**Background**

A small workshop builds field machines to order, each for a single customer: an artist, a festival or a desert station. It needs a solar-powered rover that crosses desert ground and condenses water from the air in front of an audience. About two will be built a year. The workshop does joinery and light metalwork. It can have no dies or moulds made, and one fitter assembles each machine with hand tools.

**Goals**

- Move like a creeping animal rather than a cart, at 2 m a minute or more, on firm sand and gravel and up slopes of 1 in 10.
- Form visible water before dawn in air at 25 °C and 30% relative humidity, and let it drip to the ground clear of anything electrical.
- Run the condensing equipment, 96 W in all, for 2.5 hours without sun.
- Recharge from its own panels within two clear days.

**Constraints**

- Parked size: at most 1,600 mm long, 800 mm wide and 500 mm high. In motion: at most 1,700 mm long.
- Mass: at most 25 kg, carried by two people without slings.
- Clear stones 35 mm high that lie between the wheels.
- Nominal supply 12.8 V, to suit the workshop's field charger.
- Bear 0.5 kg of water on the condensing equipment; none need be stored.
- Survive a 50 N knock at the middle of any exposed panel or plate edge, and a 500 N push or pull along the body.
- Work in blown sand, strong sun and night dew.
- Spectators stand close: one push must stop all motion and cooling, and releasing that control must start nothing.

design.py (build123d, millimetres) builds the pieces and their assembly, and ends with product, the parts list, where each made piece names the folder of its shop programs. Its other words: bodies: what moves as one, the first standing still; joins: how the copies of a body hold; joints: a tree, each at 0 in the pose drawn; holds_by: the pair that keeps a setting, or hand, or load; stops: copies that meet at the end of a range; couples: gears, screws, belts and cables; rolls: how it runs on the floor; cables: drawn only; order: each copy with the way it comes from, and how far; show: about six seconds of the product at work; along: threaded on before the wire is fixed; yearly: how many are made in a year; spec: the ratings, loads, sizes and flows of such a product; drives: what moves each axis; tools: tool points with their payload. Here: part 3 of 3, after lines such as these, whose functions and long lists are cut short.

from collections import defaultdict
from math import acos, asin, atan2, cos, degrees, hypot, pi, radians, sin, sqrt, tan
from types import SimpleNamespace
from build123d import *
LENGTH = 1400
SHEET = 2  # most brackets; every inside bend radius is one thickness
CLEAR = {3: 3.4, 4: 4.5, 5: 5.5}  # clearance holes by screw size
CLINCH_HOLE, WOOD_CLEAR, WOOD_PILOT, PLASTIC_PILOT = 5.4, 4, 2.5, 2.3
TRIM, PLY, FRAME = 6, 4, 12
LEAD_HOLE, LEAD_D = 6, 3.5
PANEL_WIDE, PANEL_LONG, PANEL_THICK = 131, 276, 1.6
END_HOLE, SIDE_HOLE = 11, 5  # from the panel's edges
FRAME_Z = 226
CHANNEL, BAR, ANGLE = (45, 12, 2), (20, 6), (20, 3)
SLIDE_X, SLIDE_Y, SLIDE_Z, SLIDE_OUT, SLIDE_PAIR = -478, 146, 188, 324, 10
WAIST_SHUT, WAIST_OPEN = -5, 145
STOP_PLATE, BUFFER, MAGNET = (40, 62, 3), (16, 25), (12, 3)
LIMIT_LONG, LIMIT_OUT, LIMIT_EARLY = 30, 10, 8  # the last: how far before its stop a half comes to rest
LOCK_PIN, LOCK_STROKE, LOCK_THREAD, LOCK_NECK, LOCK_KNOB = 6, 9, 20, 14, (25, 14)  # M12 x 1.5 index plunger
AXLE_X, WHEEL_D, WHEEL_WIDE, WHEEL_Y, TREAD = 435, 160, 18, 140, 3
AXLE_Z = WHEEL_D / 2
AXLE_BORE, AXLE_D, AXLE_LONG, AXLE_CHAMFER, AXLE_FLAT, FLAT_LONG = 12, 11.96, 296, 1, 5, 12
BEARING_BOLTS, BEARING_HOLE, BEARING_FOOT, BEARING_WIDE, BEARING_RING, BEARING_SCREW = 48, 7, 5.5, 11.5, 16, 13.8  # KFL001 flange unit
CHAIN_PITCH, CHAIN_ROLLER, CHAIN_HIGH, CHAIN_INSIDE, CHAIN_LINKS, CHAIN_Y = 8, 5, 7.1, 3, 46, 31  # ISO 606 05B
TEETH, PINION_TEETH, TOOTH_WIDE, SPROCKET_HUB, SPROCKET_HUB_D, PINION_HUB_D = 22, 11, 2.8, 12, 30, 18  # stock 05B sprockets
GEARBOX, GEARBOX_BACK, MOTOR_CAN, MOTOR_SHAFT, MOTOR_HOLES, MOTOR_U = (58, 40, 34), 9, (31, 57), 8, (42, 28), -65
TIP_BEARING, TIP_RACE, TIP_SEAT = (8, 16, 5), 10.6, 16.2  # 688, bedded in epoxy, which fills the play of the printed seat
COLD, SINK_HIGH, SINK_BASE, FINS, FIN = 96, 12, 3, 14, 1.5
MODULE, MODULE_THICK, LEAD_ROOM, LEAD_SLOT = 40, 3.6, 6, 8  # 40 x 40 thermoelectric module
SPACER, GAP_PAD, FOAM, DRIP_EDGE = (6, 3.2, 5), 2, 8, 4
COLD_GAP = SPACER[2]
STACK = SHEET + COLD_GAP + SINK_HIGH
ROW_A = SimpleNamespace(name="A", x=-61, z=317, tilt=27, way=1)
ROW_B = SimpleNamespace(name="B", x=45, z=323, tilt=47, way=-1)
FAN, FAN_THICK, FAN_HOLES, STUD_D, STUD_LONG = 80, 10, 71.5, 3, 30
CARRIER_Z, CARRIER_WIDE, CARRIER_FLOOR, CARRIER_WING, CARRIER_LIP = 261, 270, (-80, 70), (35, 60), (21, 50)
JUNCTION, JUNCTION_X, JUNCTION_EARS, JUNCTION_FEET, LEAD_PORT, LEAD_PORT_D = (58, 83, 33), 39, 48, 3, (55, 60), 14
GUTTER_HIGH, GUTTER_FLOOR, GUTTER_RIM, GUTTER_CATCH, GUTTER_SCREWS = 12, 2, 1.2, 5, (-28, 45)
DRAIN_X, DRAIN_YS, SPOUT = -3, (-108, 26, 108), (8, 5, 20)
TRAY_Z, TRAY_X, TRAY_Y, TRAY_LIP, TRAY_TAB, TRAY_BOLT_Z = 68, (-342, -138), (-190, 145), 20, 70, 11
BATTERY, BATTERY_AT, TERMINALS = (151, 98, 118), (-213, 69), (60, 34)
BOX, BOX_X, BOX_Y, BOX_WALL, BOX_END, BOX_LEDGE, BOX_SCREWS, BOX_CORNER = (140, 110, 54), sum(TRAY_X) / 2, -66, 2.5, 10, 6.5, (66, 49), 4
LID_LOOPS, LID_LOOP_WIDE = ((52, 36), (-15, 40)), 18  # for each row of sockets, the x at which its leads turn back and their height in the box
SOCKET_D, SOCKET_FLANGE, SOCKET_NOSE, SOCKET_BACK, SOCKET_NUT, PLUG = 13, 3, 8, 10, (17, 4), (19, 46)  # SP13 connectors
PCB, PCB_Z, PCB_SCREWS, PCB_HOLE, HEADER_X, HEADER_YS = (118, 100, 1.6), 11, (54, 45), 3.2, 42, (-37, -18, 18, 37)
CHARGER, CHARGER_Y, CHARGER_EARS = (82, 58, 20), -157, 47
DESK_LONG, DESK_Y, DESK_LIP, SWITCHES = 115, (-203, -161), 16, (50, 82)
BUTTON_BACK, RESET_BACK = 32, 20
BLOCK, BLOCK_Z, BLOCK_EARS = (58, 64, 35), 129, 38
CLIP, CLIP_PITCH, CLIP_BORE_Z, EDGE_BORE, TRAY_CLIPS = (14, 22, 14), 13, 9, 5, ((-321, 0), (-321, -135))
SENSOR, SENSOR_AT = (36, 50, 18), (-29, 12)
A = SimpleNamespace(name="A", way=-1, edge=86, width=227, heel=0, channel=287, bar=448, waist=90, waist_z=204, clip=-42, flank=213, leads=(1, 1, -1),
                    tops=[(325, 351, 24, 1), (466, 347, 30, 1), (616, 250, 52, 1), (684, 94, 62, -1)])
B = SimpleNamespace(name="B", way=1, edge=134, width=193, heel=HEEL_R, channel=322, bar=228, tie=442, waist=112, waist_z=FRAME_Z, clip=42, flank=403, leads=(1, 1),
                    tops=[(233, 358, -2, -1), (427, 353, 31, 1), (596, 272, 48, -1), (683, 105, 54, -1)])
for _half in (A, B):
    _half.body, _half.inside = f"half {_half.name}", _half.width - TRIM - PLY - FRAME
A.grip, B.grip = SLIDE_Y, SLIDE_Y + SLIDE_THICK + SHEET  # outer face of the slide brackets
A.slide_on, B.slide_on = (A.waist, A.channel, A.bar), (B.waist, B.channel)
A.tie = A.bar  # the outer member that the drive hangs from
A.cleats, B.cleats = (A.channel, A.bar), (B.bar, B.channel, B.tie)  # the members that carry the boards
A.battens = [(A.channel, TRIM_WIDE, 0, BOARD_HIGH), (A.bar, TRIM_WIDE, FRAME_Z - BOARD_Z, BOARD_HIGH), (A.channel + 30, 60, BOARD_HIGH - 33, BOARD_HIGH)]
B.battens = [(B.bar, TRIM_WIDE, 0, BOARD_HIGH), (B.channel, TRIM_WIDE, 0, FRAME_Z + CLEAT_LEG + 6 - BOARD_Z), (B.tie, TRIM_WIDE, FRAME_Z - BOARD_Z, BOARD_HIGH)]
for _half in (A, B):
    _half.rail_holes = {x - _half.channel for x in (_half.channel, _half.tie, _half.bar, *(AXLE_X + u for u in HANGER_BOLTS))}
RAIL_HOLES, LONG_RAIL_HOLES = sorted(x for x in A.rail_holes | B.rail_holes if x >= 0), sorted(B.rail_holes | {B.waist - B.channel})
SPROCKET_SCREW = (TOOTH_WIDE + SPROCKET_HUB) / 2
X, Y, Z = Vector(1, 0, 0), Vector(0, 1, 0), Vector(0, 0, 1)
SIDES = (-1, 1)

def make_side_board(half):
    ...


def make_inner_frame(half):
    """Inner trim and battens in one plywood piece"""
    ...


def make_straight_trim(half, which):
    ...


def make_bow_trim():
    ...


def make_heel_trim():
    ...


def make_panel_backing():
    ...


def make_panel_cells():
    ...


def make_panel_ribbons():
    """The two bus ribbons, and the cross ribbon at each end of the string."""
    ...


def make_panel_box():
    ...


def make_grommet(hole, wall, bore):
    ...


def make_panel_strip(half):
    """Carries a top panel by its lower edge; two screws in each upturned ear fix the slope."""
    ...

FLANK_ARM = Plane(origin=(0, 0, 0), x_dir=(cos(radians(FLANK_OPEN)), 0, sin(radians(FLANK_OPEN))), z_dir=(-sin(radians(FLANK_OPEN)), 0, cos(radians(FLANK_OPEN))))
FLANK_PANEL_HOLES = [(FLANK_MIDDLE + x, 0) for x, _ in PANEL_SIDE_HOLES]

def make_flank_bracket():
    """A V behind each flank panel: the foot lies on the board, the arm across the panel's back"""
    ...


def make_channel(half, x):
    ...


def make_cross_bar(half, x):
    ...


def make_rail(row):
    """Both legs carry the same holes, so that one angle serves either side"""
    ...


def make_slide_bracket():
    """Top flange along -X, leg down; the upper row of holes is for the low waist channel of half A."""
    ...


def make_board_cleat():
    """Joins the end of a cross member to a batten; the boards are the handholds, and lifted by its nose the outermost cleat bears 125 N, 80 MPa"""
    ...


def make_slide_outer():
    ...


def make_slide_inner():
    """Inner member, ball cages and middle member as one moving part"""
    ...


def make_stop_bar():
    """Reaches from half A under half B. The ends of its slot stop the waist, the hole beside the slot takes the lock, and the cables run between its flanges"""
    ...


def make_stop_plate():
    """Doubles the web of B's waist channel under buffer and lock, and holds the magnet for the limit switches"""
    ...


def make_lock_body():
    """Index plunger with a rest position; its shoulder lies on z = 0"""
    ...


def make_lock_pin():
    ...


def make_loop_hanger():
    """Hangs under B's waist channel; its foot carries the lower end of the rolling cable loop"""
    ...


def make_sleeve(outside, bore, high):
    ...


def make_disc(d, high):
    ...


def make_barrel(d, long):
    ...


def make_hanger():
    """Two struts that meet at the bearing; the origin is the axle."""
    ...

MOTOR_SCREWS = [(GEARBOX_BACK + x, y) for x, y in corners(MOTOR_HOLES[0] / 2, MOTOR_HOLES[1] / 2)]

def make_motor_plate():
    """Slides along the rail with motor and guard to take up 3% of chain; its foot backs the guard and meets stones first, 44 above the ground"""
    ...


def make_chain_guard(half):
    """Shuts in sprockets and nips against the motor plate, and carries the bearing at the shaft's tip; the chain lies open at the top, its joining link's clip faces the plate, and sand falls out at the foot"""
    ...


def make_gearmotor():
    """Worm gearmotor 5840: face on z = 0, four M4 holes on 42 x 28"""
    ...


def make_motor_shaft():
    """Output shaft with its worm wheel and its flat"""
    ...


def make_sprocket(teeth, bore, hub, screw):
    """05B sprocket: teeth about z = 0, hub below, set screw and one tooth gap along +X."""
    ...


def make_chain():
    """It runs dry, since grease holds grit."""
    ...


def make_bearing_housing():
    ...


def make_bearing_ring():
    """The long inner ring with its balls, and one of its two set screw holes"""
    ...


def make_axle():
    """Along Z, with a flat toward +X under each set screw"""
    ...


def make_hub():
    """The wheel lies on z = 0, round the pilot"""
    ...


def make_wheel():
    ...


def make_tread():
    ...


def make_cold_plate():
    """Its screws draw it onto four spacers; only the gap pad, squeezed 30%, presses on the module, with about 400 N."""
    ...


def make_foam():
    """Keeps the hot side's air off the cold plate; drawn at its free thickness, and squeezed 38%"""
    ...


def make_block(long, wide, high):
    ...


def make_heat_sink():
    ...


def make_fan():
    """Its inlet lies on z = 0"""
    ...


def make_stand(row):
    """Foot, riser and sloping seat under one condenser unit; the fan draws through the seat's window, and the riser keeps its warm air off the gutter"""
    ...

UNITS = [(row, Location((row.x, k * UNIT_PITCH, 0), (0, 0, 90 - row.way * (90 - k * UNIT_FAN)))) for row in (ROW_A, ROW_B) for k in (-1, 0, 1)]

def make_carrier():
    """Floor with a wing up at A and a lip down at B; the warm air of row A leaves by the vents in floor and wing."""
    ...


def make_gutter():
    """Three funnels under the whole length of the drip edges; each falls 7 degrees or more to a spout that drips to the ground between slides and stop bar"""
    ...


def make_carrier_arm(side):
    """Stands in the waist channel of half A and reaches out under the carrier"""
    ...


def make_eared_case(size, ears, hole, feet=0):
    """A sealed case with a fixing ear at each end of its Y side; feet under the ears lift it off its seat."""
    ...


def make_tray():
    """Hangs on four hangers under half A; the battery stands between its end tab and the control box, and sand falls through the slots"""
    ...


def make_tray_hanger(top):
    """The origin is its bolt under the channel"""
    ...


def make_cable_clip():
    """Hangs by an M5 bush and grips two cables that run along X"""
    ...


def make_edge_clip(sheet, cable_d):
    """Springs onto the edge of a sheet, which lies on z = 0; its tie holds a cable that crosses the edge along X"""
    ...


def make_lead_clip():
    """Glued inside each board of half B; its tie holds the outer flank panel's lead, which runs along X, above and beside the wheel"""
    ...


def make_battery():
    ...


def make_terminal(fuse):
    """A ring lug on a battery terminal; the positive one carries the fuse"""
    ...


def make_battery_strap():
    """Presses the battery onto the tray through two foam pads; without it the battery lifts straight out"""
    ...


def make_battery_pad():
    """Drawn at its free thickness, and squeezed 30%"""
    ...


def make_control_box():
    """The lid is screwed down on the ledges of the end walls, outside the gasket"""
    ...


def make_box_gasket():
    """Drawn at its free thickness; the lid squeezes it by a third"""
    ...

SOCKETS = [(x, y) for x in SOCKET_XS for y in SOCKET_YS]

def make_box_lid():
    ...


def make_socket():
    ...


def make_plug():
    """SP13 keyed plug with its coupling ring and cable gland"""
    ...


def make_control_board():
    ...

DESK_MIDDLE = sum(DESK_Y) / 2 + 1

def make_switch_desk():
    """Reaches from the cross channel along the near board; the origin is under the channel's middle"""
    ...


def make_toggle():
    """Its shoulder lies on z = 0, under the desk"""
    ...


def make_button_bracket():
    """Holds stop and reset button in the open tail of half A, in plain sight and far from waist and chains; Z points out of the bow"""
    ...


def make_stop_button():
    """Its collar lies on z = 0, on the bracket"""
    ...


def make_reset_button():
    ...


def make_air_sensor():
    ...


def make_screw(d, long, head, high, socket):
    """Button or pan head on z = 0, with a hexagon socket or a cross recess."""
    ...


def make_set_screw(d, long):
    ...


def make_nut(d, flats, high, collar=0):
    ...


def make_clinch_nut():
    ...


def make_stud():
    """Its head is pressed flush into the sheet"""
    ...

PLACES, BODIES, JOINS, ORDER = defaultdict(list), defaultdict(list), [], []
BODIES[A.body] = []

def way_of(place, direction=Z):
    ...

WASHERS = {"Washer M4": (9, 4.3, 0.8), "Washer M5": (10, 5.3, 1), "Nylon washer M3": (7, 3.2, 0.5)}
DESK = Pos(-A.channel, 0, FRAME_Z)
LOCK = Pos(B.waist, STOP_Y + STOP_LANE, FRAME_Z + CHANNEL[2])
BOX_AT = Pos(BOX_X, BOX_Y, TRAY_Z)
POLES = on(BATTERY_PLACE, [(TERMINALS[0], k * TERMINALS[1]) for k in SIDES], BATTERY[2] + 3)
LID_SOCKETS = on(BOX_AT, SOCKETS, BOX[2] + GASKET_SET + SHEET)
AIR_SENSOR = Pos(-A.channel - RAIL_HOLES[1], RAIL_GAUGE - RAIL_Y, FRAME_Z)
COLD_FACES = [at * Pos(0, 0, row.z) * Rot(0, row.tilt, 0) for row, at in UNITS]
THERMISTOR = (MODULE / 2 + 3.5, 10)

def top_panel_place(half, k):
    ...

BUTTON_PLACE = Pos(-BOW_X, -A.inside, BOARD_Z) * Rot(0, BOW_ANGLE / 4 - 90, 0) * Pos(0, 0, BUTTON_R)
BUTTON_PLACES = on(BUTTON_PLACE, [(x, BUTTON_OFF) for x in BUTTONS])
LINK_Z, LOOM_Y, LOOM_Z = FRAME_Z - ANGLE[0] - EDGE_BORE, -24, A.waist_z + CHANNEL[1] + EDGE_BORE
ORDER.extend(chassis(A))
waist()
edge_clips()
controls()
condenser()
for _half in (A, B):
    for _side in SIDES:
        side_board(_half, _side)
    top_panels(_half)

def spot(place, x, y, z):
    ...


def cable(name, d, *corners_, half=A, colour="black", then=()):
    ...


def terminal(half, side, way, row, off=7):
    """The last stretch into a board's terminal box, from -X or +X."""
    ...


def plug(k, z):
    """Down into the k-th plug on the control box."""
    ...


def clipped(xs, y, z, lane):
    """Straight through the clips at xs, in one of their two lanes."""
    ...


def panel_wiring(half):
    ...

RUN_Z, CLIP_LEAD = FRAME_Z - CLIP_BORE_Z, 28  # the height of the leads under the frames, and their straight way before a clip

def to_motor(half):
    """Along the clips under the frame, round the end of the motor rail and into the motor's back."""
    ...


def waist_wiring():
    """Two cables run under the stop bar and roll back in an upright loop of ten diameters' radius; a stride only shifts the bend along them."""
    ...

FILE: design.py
def power_wiring():
    charger = lambda x, y: Vector(BOX_X + x, CHARGER_Y + y, TRAY_Z + CHARGER[2])
    switch = lambda k, y: spot(DESK, SWITCHES[k], DESK_MIDDLE + y, -SHEET - 26)
    block = terminal(A, -1, 1, -1, 15)[1]
    cable("panels to isolator", 5, block, (switch(0, -9).X, switch(0, -9).Y, block.Z), switch(0, -9))
    cable("isolator to charge controller", 5, switch(0, 9), switch(0, 9) - Z * 45, charger(10, -15) + Z * 35, charger(10, -15))
    cable("charge controller to main switch", 6, charger(35, -15), switch(1, 9))
    out = spot(DESK, SWITCHES[1], DESK_MIDDLE + 15, -CLIP_BORE_Z)
    cable("main switch to control box", 6, out, out + Y * 24, *plug(0, RUN_Z))
    stop, reset = (spot(at, 0, 0, -back) for at, back in zip(BUTTON_PLACES, (BUTTON_BACK, RESET_BACK)))
    inward, lane = -way_of(BUTTON_PLACE), clipped([-A.tie, -A.channel], A.clip, RUN_Z, -1)
    cable("stop and reset button", 4, stop, stop + inward * 30, (-560, lane[0].Y, RUN_Z), *lane, *plug(1, RUN_Z))
    beside = spot(BUTTON_PLACES[0], 8, 0, 5 - BUTTON_BACK)
    cable("reset button", 2, reset, reset + inward * 7, beside)
    for colour, pole, reach, high, lane in (("black", POLES[0], 23, 4, -1), ("red", POLES[1], 39, 9, 1)):  # side by side over the battery's edge and under the panel link
        lug, x, z = spot(pole, -reach, 0, high), TRAY_CLIPS[0][0] - lane * CLIP_PITCH / 2, TRAY_Z + CLIP_BORE_Z
        turn, over, end = lug.Y - 14 - 22 * (lane < 0), lug.Z - high + 6, Vector(BOX_X - CHARGER[0] / 2, CHARGER_Y - 19 - 4 * lane, z)
        cable(f"battery {colour}", 3.5, lug, (lug.X, turn, over), (x + 30, turn, over), (x, 32, z + 25), (x, 28, z), *((x, y, z) for _, y in TRAY_CLIPS), (x, end.Y, z), end, colour=colour)
    cable("motor A", 5, *plug(2, RUN_Z)[::-1], *to_motor(A))
    port, air = spot(AIR_SENSOR, SENSOR_AT[0], SENSOR_AT[1] + SENSOR[1] / 2, SENSOR[2] / 2), plug(3, 209)
    cable("air sensor", 3.5, port, (port.X, air[0].Y + 3, port.Z), (-335, air[0].Y + 3, air[0].Z), *air)
    for k, (x, y) in enumerate(SOCKETS):  # each lead lies in a loop, so that the lid lifts clear of headers and fuses
        (turn, z), header = LID_LOOPS[k // 4], (HEADER_X * (1 if k > 3 else -1), HEADER_YS[k % 4])
        lane = LID_LOOP_WIDE / 2 * (1 if header[1] > y else -1)
        loop = [spot(BOX_AT, *at, z) for at in ((x, y), (turn, y - lane), (turn, y + lane), header)]
        cable("socket to control board", 2.5, spot(LID_SOCKETS[k], 0, 0, -SOCKET_BACK), *loop, spot(BOX_AT, *header, PCB_Z + PCB[2]))


def condenser_wiring():
    """The leads of the cells sag over the gutter, so that drops leave them there, and rise again to the grommets."""
    middle = -SHEET - COLD_GAP + MODULE_THICK / 2

    def to_junction(side, u, v):
        x, y = LEAD_PORT[0] + u, side * (LEAD_PORT[1] + v)
        z = CARRIER_Z - 22 - v
        return (x - 22, side * (55 + v), CARRIER_Z + 21 + u), (x, y, CARRIER_Z + 21 + u), (x, y, z), (x, side * JUNCTION[1] / 2, z)

    for n, ((row, at), face) in enumerate(zip(UNITS, COLD_FACES)):
        k = n % 3 - 1
        side, u = k or row.way, (1.8 * row.way if k else 0)
        for colour, y in (("red", 2.4), ("black", -2.4)):
            out = spot(face, COLD / 2 + (9 if row is ROW_A else 5), y, middle)
            sag = Vector(DRAIN_X - 3 * row.way + y / 2, out.Y + (side * 56 - out.Y) / 3, CARRIER_Z + GUTTER_HIGH + 3 + (y > 0) * 2)
            cable(f"cell {n + 1} {colour}", 1.6, spot(face, MODULE / 2, y, middle), out, sag, (sag.X + 4, side * (55 + y / 2), CARRIER_Z + 21 + u), *to_junction(side, u, y / 2), colour=colour)
        toward, low = -k * row.way or side * row.way, -STACK - SHEET - FAN_THICK / 2
        for colour, v in (("red", 0.6), ("black", -0.6)):
            start, out = (spot(face, v, toward * (FAN / 2 + reach), low + v) for reach in (0, 9))
            way = to_junction(side, 3.5, v + ((0 if row is ROW_A else 2.4) if k else -2.4))
            cable(f"fan {n + 1} {colour}", 1.2, start, out, *(way if row is ROW_A else way[1:]), colour=colour)
    face = COLD_FACES[1]
    cable("thermistor", 1, spot(face, THERMISTOR[0], THERMISTOR[1] - 3, -SHEET - 1.2), spot(face, THERMISTOR[0], 0, middle), spot(face, COLD / 2 + 12, 0, middle),
          (DRAIN_X, 20, CARRIER_Z + GUTTER_HIGH + 6), (DRAIN_X + 4, 58, CARRIER_Z + 21), *to_junction(1, 0, 3.2))
    out = Vector(JUNCTION_X - JUNCTION[0] / 2, LOOM_Y, CARRIER_Z - 25)
    cable("condenser", 6, out, out - X * 16, (-42, LOOM_Y, LOOM_Z), (-65, LOOM_Y, LOOM_Z), (-115, LOOM_Y, LOOM_Z), (-137, LOOM_Y, LOOM_Z), *plug(4, LOOM_Z))


CABLES = []
panel_wiring(A)
panel_wiring(B)
waist_wiring()
power_wiring()
condenser_wiring()


def copies(piece, shape):
    return [at * shape for at in PLACES[piece]]


if __name__ == "__main__":
    assembly = Compound(children=[
        *copies("Side board A", make_side_board(A)),  # Side board A
        *copies("Side board B", make_side_board(B)),  # Side board B
        *copies("Inner frame A", make_inner_frame(A)),  # Inner frame A
        *copies("Inner frame B", make_inner_frame(B)),  # Inner frame B
        *copies("Top trim A", make_straight_trim(A, "Top")),  # Top trim A
        *copies("Top trim B", make_straight_trim(B, "Top")),  # Top trim B
        *copies("Post trim A", make_straight_trim(A, "Post")),  # Post trim A
        *copies("Post trim B", make_straight_trim(B, "Post")),  # Post trim B
        *copies("Sill trim A", make_straight_trim(A, "Sill")),  # Sill trim A
        *copies("Sill trim B", make_straight_trim(B, "Sill")),  # Sill trim B
        *copies("Bow trim", make_bow_trim()),  # Bow trim
        *copies("Heel trim", make_heel_trim()),  # Heel trim
        *copies("Panel backing", make_panel_backing()),  # Panel backing
        *copies("Panel cells", make_panel_cells()),  # Panel cells
        *copies("Panel ribbons", make_panel_ribbons()),  # Panel ribbons
        *copies("Panel box", make_panel_box()),  # Panel box
        *copies("Panel strip A", make_panel_strip(A)),  # Panel strip A
        *copies("Panel strip B", make_panel_strip(B)),  # Panel strip B
        *copies("Flank bracket", make_flank_bracket()),  # Flank bracket
        *copies("Grommet", make_grommet(LEAD_HOLE, PLY, 4)),  # Grommet
        *copies("Panel terminal", make_eared_case(BLOCK, BLOCK_EARS, WOOD_CLEAR)),  # Panel terminal
        *copies("Cross channel A", make_channel(A, A.channel)),  # Cross channel A
        *copies("Cross channel B", make_channel(B, B.channel)),  # Cross channel B
        *copies("Waist channel A", make_channel(A, A.waist)),  # Waist channel A
        *copies("Waist channel B", make_channel(B, B.waist)),  # Waist channel B
        *copies("Cross bar A", make_cross_bar(A, A.bar)),  # Cross bar A
        *copies("Cross bar B", make_cross_bar(B, B.bar)),  # Cross bar B
        *copies("Tie bar B", make_cross_bar(B, B.tie)),  # Tie bar B
        *copies("Rail", make_rail(RAIL_HOLES)),  # Rail
        *copies("Long rail", make_rail(LONG_RAIL_HOLES)),  # Long rail
        *copies("Slide bracket", make_slide_bracket()),  # Slide bracket
        *copies("Board cleat", make_board_cleat()),  # Board cleat
        *copies("Slide outer", make_slide_outer()),  # Slide outer
        *copies("Slide inner", make_slide_inner()),  # Slide inner
        *copies("Stop bar", make_stop_bar()),  # Stop bar
        *copies("Stop plate", make_stop_plate()),  # Stop plate
        *copies("Buffer", make_sleeve(BUFFER[0], 8, BUFFER[1])),  # Buffer
        *copies("Lock body", make_lock_body()),  # Lock body
        *copies("Lock pin", make_lock_pin()),  # Lock pin
        *copies("Loop hanger", make_loop_hanger()),  # Loop hanger
        *copies("Magnet", make_disc(*MAGNET)),  # Magnet
        *copies("Limit switch", make_barrel(8, LIMIT_LONG)),  # Limit switch
        *copies("Hanger", make_hanger()),  # Hanger
        *copies("Motor plate", make_motor_plate()),  # Motor plate
        *copies("Gearmotor", make_gearmotor()),  # Gearmotor
        *copies("Motor shaft", make_motor_shaft()),  # Motor shaft
        *copies("Pinion", make_sprocket(PINION_TEETH, MOTOR_SHAFT, PINION_HUB_D, 4)),  # Pinion
        *copies("Sprocket", make_sprocket(TEETH, AXLE_BORE, SPROCKET_HUB_D, 6)),  # Sprocket
        *copies("Chain", make_chain()),  # Chain
        *copies("Chain guard A", make_chain_guard(A)),  # Chain guard A
        *copies("Chain guard B", make_chain_guard(B)),  # Chain guard B
        *copies("Tip bearing outer", make_sleeve(TIP_BEARING[1], TIP_RACE + 0.2, TIP_BEARING[2])),  # Tip bearing outer
        *copies("Tip bearing inner", make_sleeve(TIP_RACE, TIP_BEARING[0], TIP_BEARING[2])),  # Tip bearing inner
        *copies("Bearing housing", make_bearing_housing()),  # Bearing housing
        *copies("Bearing ring", make_bearing_ring()),  # Bearing ring
        *copies("Axle", make_axle()),  # Axle
        *copies("Hub", make_hub()),  # Hub
        *copies("Wheel", make_wheel()),  # Wheel
        *copies("Tread", make_tread()),  # Tread
        *copies("Cold plate", make_cold_plate()),  # Cold plate
        *copies("Peltier module", make_block(MODULE, MODULE, MODULE_THICK)),  # Peltier module
        *copies("Gap pad", make_block(MODULE, MODULE, GAP_PAD)),  # Gap pad
        *copies("Spacer", make_sleeve(*SPACER)),  # Spacer
        *copies("Foam surround", make_foam()),  # Foam surround
        *copies("Heat sink", make_heat_sink()),  # Heat sink
        *copies("Fan", make_fan()),  # Fan
        *copies("Thermistor", make_block(4, 6, 2.5)),  # Thermistor
        *copies("Stand A", make_stand(ROW_A)),  # Stand A
        *copies("Stand B", make_stand(ROW_B)),  # Stand B
        *copies("Carrier", make_carrier()),  # Carrier
        *copies("Gutter", make_gutter()),  # Gutter
        *copies("Port grommet", make_grommet(LEAD_PORT_D, SHEET, 11)),  # Port grommet
        *copies("Carrier arm near", make_carrier_arm(-1)),  # Carrier arm near
        *copies("Carrier arm far", make_carrier_arm(1)),  # Carrier arm far
        *copies("Cell junction", make_eared_case(JUNCTION, JUNCTION_EARS, CLEAR[4], JUNCTION_FEET)),  # Cell junction
        *copies("Tray", make_tray()),  # Tray
        *copies("Long tray hanger", make_tray_hanger(FRAME_Z)),  # Long tray hanger
        *copies("Short tray hanger", make_tray_hanger(A.waist_z)),  # Short tray hanger
        *copies("Cable clip", make_cable_clip()),  # Cable clip
        *copies("Rail clip", make_edge_clip(ANGLE[1], 5)),  # Rail clip
        *copies("Channel clip", make_edge_clip(CHANNEL[2], 6)),  # Channel clip
        *copies("Lead clip", make_lead_clip()),  # Lead clip
        *copies("Battery", make_battery()),  # Battery
        *copies("Battery lug", make_terminal(fuse=False)),  # Battery lug
        *copies("Battery fuse", make_terminal(fuse=True)),  # Battery fuse
        *copies("Battery strap", make_battery_strap()),  # Battery strap
        *copies("Battery pad", make_battery_pad()),  # Battery pad
        *copies("Charge controller", make_eared_case((CHARGER[1], CHARGER[0], CHARGER[2]), CHARGER_EARS, CLEAR[4])),  # Charge controller
        *copies("Control box", make_control_box()),  # Control box

        *copies("Control board", make_control_board()),  # Control board
        *copies("Box gasket", make_box_gasket()),  # Box gasket
        *copies("Box lid", make_box_lid()),  # Box lid
        *copies("Socket", make_socket()),  # Socket
        *copies("Socket nut", make_nut(SOCKET_D, *SOCKET_NUT)),  # Socket nut
        *copies("Plug", make_plug()),  # Plug
        *copies("Switch desk", make_switch_desk()),  # Switch desk
        *copies("Panel isolator", make_toggle()),  # Panel isolator
        *copies("Main switch", make_toggle()),  # Main switch
        *copies("Button bracket", make_button_bracket()),  # Button bracket
        *copies("Stop button", make_stop_button()),  # Stop button
        *copies("Reset button", make_reset_button()),  # Reset button
        *copies("Air sensor", make_air_sensor()),  # Air sensor
        *copies("Screw M3x10", make_screw(3, 10, 5.6, 2.4, 0)),  # Screw M3x10
        *copies("Screw M3x16", make_screw(3, 16, 5.6, 2.4, 0)),  # Screw M3x16
        *copies("Screw M4x8", make_screw(4, 8, 7.6, 2.2, 2.5)),  # Screw M4x8
        *copies("Screw M4x10", make_screw(4, 10, 7.6, 2.2, 2.5)),  # Screw M4x10
        *copies("Screw M5x10", make_screw(5, 10, 9.5, 2.75, 3)),  # Screw M5x10
        *copies("Screw M5x12", make_screw(5, 12, 9.5, 2.75, 3)),  # Screw M5x12
        *copies("Screw M5x16", make_screw(5, 16, 9.5, 2.75, 3)),  # Screw M5x16
        *copies("Screw M5x20", make_screw(5, 20, 9.5, 2.75, 3)),  # Screw M5x20
        *copies("Screw M5x25", make_screw(5, 25, 9.5, 2.75, 3)),  # Screw M5x25
        *copies("Screw M8x25", make_screw(8, 25, 14, 4.4, 5)),  # Screw M8x25
        *copies("Tapping screw 2.9x9.5", make_screw(2.9, 9.5, 5.5, 2.4, 0)),  # Tapping screw 2.9x9.5
        *copies("Tapping screw 2.9x13", make_screw(2.9, 13, 5.5, 2.4, 0)),  # Tapping screw 2.9x13
        *copies("Tapping screw 3.5x13", make_screw(3.5, 13, 6.6, 2.9, 0)),  # Tapping screw 3.5x13
        *copies("Set screw M3x3", make_set_screw(3, 3)),  # Set screw M3x3
        *copies("Set screw M4x6", make_set_screw(4, 6)),  # Set screw M4x6
        *copies("Set screw M6x8", make_set_screw(6, 8)),  # Set screw M6x8
        *copies("Lock nut M3", make_nut(3, 5.5, 2.4, 4)),  # Lock nut M3
        *copies("Lock nut M4", make_nut(4, 7, 3.2, 5)),  # Lock nut M4
        *copies("Lock nut M5", make_nut(5, 8, 4.7, 6.2)),  # Lock nut M5
        *copies("Thin nut M8", make_nut(8, 13, 4)),  # Thin nut M8
        *copies("Thin nut M12", make_nut(12, 18, 6)),  # Thin nut M12
        *copies("Thin nut M16", make_nut(16, 24, 8)),  # Thin nut M16
        *copies("Plunger nut", make_nut(12, 18, 6)),  # Plunger nut
        *copies("Clinch nut M4", make_clinch_nut()),  # Clinch nut M4
        *copies("Stud M3x30", make_stud()),  # Stud M3x30
        *copies("Washer M4", make_sleeve(*WASHERS["Washer M4"])),  # Washer M4
        *copies("Washer M5", make_sleeve(*WASHERS["Washer M5"])),  # Washer M5
        *copies("Nylon washer M3", make_sleeve(*WASHERS["Nylon washer M3"])),  # Nylon washer M3
    ])


def made(names, material, finish, **more):
    return {name: {"folder": name.lower().replace(" ", "_"), "material": material, "finish": finish, **more} for name in names}


def bought(what, finish, material, grams, **more):
    return {"bought": what, "finish": finish, "material": material, "grams": grams, **more}


def thread(d, pitch, start, end, male=False):
    return {"male": male, "d": d, "pitch": pitch, "from": list(start), "to": list(end)}


def knock(copy, place):
    return {"on": copy, "newtons": 50, "way": list(-way_of(place)), "at": list(place.position)}


def both(*names):
    return [f"{name} {half.name}" for name in names for half in (A, B)]


HONEY = "#c98a45 varnished"
SOLAR = "solar panel 4.2 W 5 V, 131 x 276, glass-fibre laminate with junction box and bypass diode"
SLIDE = "ball-bearing drawer slide 45 x 12.7 x 500, three sections, 45 kg"
GEARMOTOR = "DC worm gear motor 5840, 12 V 20 W, gearbox 250:1, 20 rpm, 2.25 N m, self-locking, long shaft 8 x 30"
BEARING = "flange ball bearing unit KFL001, 12 mm bore, sealed"
PLUNGER = "index plunger M12 x 1.5 with rest position, pin 6, stroke 9, stainless"
OPENED, CLOSED = WAIST_OPEN - LIMIT_EARLY, WAIST_SHUT + LIMIT_EARLY  # where the halves rest between strides
GAIT, FIRST_STEP = (degrees(way / (WHEEL_D / 2)) for way in (OPENED - CLOSED, CLOSED))  # turns of an axle

product = {
    "name": "Solar water-condensing rover",
    "yearly": 2,
    "pieces": {
        **made(both("Side board", "Inner frame"), "plywood", f"{HONEY} pine"),
        **made(both("Top trim", "Post trim", "Sill trim") + ["Bow trim", "Heel trim"], "pine", f"{HONEY} pine"),
        **made(["Wheel"], "plywood", "walnut"),  # stained to that colour under the varnish
        **made(both("Cross channel", "Waist channel", "Cross bar") + ["Tie bar B", "Rail", "Long rail", "Heat sink"], "aluminium 6063-T6", "aluminium"),
        **made(both("Panel strip", "Stand") + ["Flank bracket", "Slide bracket", "Board cleat", "Stop bar", "Stop plate", "Loop hanger", "Hanger", "Motor plate", "Cold plate", "Carrier",
                                               "Button bracket", "Carrier arm near", "Carrier arm far", "Tray", "Long tray hanger", "Short tray hanger", "Battery strap", "Switch desk", "Box lid"], "aluminium 5052-H32", "aluminium"),
        **made(["Hub"], "aluminium 6061-T6", "aluminium"),
        **made(["Axle"], "stainless steel 303", "stainless steel"),
        **made(["Tread"], "rubber EPDM", "black rubber"),
        **made(["Foam surround", "Battery pad", "Box gasket"], "foam", "black foam"),  # closed-cell EPDM
        **made(["Control box", *both("Chain guard")], "PA12", "dark grey plastic"),
        **made(["Gutter"], "PA12", "light grey plastic"),
        **made(["Control board"], "FR4", "green plastic"),
        # A solar panel is one bought laminate, in four pieces for its four materials
        "Panel backing": bought(SOLAR, "#e4d9b0 plastic", "glass-fibre laminate", 90),
        "Panel cells": bought(SOLAR, "#1c2333 plastic", "silicon", 15),
        "Panel ribbons": bought(SOLAR, "#c4c6c8 plastic", "tinned copper", 2),
        "Panel box": bought(SOLAR, "black plastic", "PC", 12),
        "Panel terminal": bought("junction box 64 x 58 x 35, IP65, with membrane entries, six lever connectors 20 A and three blocking diodes", "dark grey plastic", "PC", 55),
        "Slide outer": bought(SLIDE, "zinc steel", "steel", 270),
        "Slide inner": bought(SLIDE, "zinc steel", "steel", 300),
        "Buffer": bought("polyurethane buffer 16 x 25, 90 Shore A, with M8 bush", "black rubber", "TPU", 9, threads=[thread(8, 1.25, (0, 0, BUFFER[1]), (0, 0, 0))]),
        "Lock body": bought(PLUNGER, "stainless steel", "stainless steel", 22, threads=[thread(12, 1.5, (0, 0, 0), (0, 0, -LOCK_THREAD), True)]),
        "Lock pin": bought(PLUNGER, "black plastic", "stainless steel", 16),
        "Plunger nut": {"bought": "ISO4035 M12x1.5"},
        "Magnet": {"bought": "MAGNET 12x3"},
        "Limit switch": bought("magnetic reed sensor M8 x 1, contactless, normally open, 30 V, closes within 13 mm of its magnet, IP67", "stainless steel", "stainless steel", 8, threads=[thread(8, 1, (0, 0, 0), (0, 0, -LIMIT_LONG), True)]),
        "Gearmotor": bought(GEARMOTOR, "zinc steel", "steel", 320, threads=[thread(4, 0.7, (x, y, 0), (x, y, -8)) for x, y in MOTOR_SCREWS]),
        "Motor shaft": bought(GEARMOTOR, "steel", "steel", 40),
        "Pinion": bought(f"sprocket 05B, {PINION_TEETH} teeth, bore 8, M4 set screw", "steel", "steel C45", 30, threads=[thread(4, 0.7, (PINION_HUB_D / 2, 0, -SPROCKET_SCREW), (MOTOR_SHAFT / 2, 0, -SPROCKET_SCREW))]),
        "Sprocket": bought(f"sprocket 05B, {TEETH} teeth, bore 12, M6 set screw", "steel", "steel C45", 100, threads=[thread(6, 1, (SPROCKET_HUB_D / 2, 0, -SPROCKET_SCREW), (AXLE_BORE / 2, 0, -SPROCKET_SCREW))]),
        "Chain": bought(f"roller chain 05B, {CHAIN_LINKS} links, nickel-plated, with joining link", "steel", "steel", 68),
        "Tip bearing outer": {"bought": "BEARING 688"},
        "Tip bearing inner": {"bought": "BEARING 688"},
        "Bearing housing": bought(BEARING, "zinc", "zinc", 45),
        "Bearing ring": bought(BEARING, "steel", "steel", 20, threads=[thread(3, 0.5, (9.5, 0, BEARING_SCREW), (AXLE_BORE / 2, 0, BEARING_SCREW))]),
        "Peltier module": bought("thermoelectric module TEC1-12706, 40 x 40 x 3.6, sealed, run at 6.4 V 14 W, with paste", "white plastic", "ceramic", 22),
        "Gap pad": bought("thermal gap pad 40 x 40 x 2, 6 W/m K", "grey rubber", "silicone", 9),
        "Spacer": bought("spacer sleeve 6 x 3.2 x 5", "white plastic", "PA6-GF30", 0.15),
        "Fan": bought("axial fan 80 x 80 x 10, 12 V 1.8 W, 40 m3/h, IP68", "black plastic", "PBT", 35),
        "Thermistor": bought("NTC thermistor 10 k, epoxy-coated", "black plastic", "epoxy", 0.1),
        "Cell junction": bought("junction box 83 x 58 x 33, IP65, with membrane entries and twelve lever connectors 10 A", "dark grey plastic", "PC", 75),
        "Battery": bought("LiFePO4 battery 12.8 V 25 Ah, 151 x 98 x 118, with protection board and thermistor", "black plastic", "ABS", 2600,
                          threads=[thread(5, 0.8, (TERMINALS[0], k * TERMINALS[1], BATTERY[2] + 3), (TERMINALS[0], k * TERMINALS[1], BATTERY[2] - 7)) for k in SIDES]),
        "Battery lug": bought("insulated ring lug M5, 2.5 mm2", "black plastic", "copper", 3),
        "Battery fuse": bought("terminal fuse holder M5 with blade fuse 20 A", "black plastic", "PA6", 15),
        "Charge controller": bought("buck-boost MPPT solar charge controller, 6 to 25 V 8 A in, 12 V LiFePO4, 15 A load output, potted IP68", "black plastic", "aluminium", 130),
        "Cable clip": bought("cable clamp for two cables of 3 to 5 mm, rubber-lined, with M5 bush", "black plastic", "PA6", 5, threads=[thread(5, 0.8, (0, 0, 0), (0, 0, -CLIP_BORE_Z))]),
        "Rail clip": bought("edge clip with cable tie, for sheet of 3 mm", "black plastic", "PA6", 1.5),
        "Channel clip": bought("edge clip with cable tie, for sheet of 2 mm", "black plastic", "PA6", 1.5),
        "Lead clip": bought("cable tie mount 13 x 13, with tie", "black plastic", "PA6", 0.6),
        "Grommet": bought("grommet for a 6 mm hole in a 4 mm panel, bore 4", "black rubber", "rubber EPDM", 0.2),
        "Port grommet": bought("grommet for a 14 mm hole in a 2 mm panel, bore 11", "black rubber", "rubber EPDM", 0.5),
        "Socket": bought("panel socket SP13, 2 to 9 poles, keyed, IP68", "black plastic", "PA6", 4,
                         threads=[thread(SOCKET_D, 1, (0, 0, 0), (0, 0, -SOCKET_BACK), True), thread(SOCKET_D, 1, (0, 0, SOCKET_FLANGE), (0, 0, SOCKET_FLANGE + SOCKET_NOSE), True)]),
        "Socket nut": bought("panel nut M13 x 1", "black plastic", "PA6", 0.6, threads=[thread(SOCKET_D, 1, (0, 0, 0), (0, 0, SOCKET_NUT[1]))]),
        "Plug": bought("cable plug SP13 with gland, 2 to 9 poles, keyed, IP68", "black plastic", "PA6", 9, threads=[thread(SOCKET_D, 1, (0, 0, 0), (0, 0, SOCKET_NOSE + 1))]),
        "Panel isolator": bought("toggle switch, 2 poles, 12 V 20 A, IP67", "black plastic", "PA6", 28, threads=[thread(12, 0.75, (0, 0, 11), (0, 0, 0), True)]),
        "Main switch": bought("toggle switch, 2 poles, 12 V 20 A, IP67", "black plastic", "PA6", 28, threads=[thread(12, 0.75, (0, 0, 11), (0, 0, 0), True)]),
        "Stop button": bought("emergency stop button 16 mm, latching, normally closed, 3 A, IP65", "red plastic", "PC", 20, threads=[thread(16, 1, (0, 0, 0), (0, 0, -BUTTON_BACK), True)]),
        "Reset button": bought("push button 12 mm, momentary, normally open, 2 A, IP65", "blue plastic", "PC", 5, threads=[thread(12, 0.75, (0, 0, 0), (0, 0, -RESET_BACK), True)]),
        "Air sensor": bought("air temperature and humidity sensor SHT31 in a porous cap, 5 V, I2C", "white plastic", "HDPE", 18),
        **{name: {"bought": ("ISO7045 " if "M3" in name else "ISO7380 ") + name.split()[-1], "finish": "stainless steel"} for name in PLACES if name.startswith("Screw")},  # the buffer's M8x25 in A2-70
        **{name: {"bought": f"{standard} {name.split()[-1]}", "finish": "stainless steel"} for name in PLACES for kind, standard in
           (("Tapping", "TAPPING"), ("Set screw", "ISO4026"), ("Lock nut", "ISO10511"), ("Clinch", "CLINCH"), ("Stud", "STUD"), ("Washer", "ISO7089")) if name.startswith(kind)},
        "Nylon washer M3": {"bought": "NYLON M3"},
        **{f"Thin nut M{d}": {"bought": f"ISO4035 M{d}x{pitch}"} for d, pitch in ((8, 1), (12, 0.75), (16, 1))},
    },
    "bodies": dict(BODIES),
    "joins": JOINS,  # screws in tapped holes, set screws and plain nuts also take thread-locking compound
    "joints": [
        # The waist has no motor: one axle drives while the other's worm holds.
        {"name": "waist", "type": "slide", "on": A.body, "moves": B.body, "at": [0, 0, SLIDE_Z], "axis": [1, 0, 0], "range": [WAIST_SHUT, WAIST_OPEN]},
        {"name": "waist lock", "type": "slide", "on": B.body, "moves": "lock pin", "at": list(LOCK.position), "axis": [0, 0, -1], "range": [0, LOCK_STROKE], "holds_by": ["Lock pin-1", "Lock body-1"]},
        *({"name": f"axle {h.name}", "type": "hinge", "on": h.body, "moves": f"axle {h.name}", "at": [h.way * AXLE_X, 0, AXLE_Z], "axis": [0, 1, 0]} for h in (A, B)),
        *({"name": f"motor {h.name}", "type": "hinge", "on": h.body, "moves": f"motor {h.name}", "at": list(h.motor.position), "axis": [0, 1, 0]} for h in (A, B)),
    ],
    "stops": [{"joint": "waist", "at": end, "between": ["Buffer-1", "Stop bar-1"]} for end in (WAIST_OPEN, WAIST_SHUT)],
    "couples": [{"follows": f"motor {h.name}", "drive": f"axle {h.name}", "ratio": TEETH / PINION_TEETH, "between": [h.pinion, h.sprocket], "belt": h.chain} for h in (A, B)],
    "drives": [{"joint": f"axle {h.name}", "by": h.drive, "rated": 4, "peak": 9, "speed": 60} for h in (A, B)],
    "rolls": {"along": [1, 0, 0], "wheels": [[f"axle {h.name}", tread] for h in (A, B) for tread in h.treads], "driven_by": "axle A"},
    # There is no tank: the payload is the water that clings to the condenser and its gutter
    "tools": [{"on": "Carrier-1", "at": [DRAIN_X, 0, CARRIER_Z], "payload_kg": 0.5}],
    # Panel rail, 9.5 V, 6.8 A at most, 38 W at noon: a panel is ten cells of 0.5 V and 0.85 A. Top panels are wired in series pairs, and so are the flank panels
    #   on each board of B; the three on each board of A make one string. Each of the eight strings has a blocking diode in a board's terminal box. The panel links
    #   (2 x 0.75 mm2) and the waist cable lead to the isolator, and on to the charge controller, which steps the rail up to the battery's 14.4 V.
    # Battery rail, 12.8 V, 20 A fuse at the terminal: battery to charge controller (2.5 mm2); its 15 A load output by the main switch to J1 (2 x 1.5 mm2).
    # Switched rail, 12.8 V, 12 A, behind relay K1: it feeds motors, cells and fans. K1's coil hangs on the stop button and on latch K2 (J2), which drops with
    #   the button and pulls in only by the reset button. The latch charges the rail through 47 ohms; A1 reads latch and rail, closes K1 only on a charged rail
    #   and with its outputs off, and starts nothing if the rail stays live after the latch has dropped, which tells of a welded contact.
    # Motors A and B, 1.6 A rated, limited to 3.4 A: bridges U1 and U2 behind fuses F4 and F6, plugs J3 and J4, 2 x 0.75 mm2. No brakes or encoders: the worms lock.
    # Cells: three strings of two, 2.2 A each, behind F1 to F3, switched by Q1 to Q3, plug J5, by the condenser cable (9 x 0.34 mm2) to the cell junction.
    # Fans, 0.85 A: fed by the same fuses, with a return of their own through Q4, so that they run on after the cells. They draw fresh air in at both ends of
    #   all the fins and blow it out under the stands. A sink (1 K/W) runs 16 K over the air.
    # Logic rail, 5 V, 0.5 A: converter U3 behind F5 to controller A1, the air sensor (J6), the thermistor (J5) and the reed sensors of the waist (J7, J8).
    #   A sensor closes 10 mm before its stop; a half runs on for 2 mm and rests 8 mm short of it.
    "cables": CABLES,
    "order": ORDER,
    "show": [move for k in (1, 2) for move in ({"move": {"waist": OPENED, "axle B": FIRST_STEP + k * GAIT}, "seconds": 1.8},
                                               {"move": {"waist": CLOSED, "axle A": k * GAIT}, "seconds": 1.8})],
    "spec": {"size": [LENGTH, 700, 420], "grams": 18000, "volts": 12.8, "watts": 96, "run_hours": 2.5,
             "loads": [knock("Flank bracket-1", PLACES["Flank bracket"][0] * FLANK_ARM.location * Pos(*FLANK_PANEL_HOLES[1])),
                       knock(f"Panel backing-{2 * len(A.leads) + 1}", top_panel_place(A, 0) * Pos(SIDE_HOLE - PANEL_WIDE / 2, 2 * SIDE_HOLE, PANEL_THICK)),
                       knock("Cold plate-2", COLD_FACES[1] * Pos(-COLD / 2 + 2, 0)), {"joint": "waist", "newtons": 500}]},
}
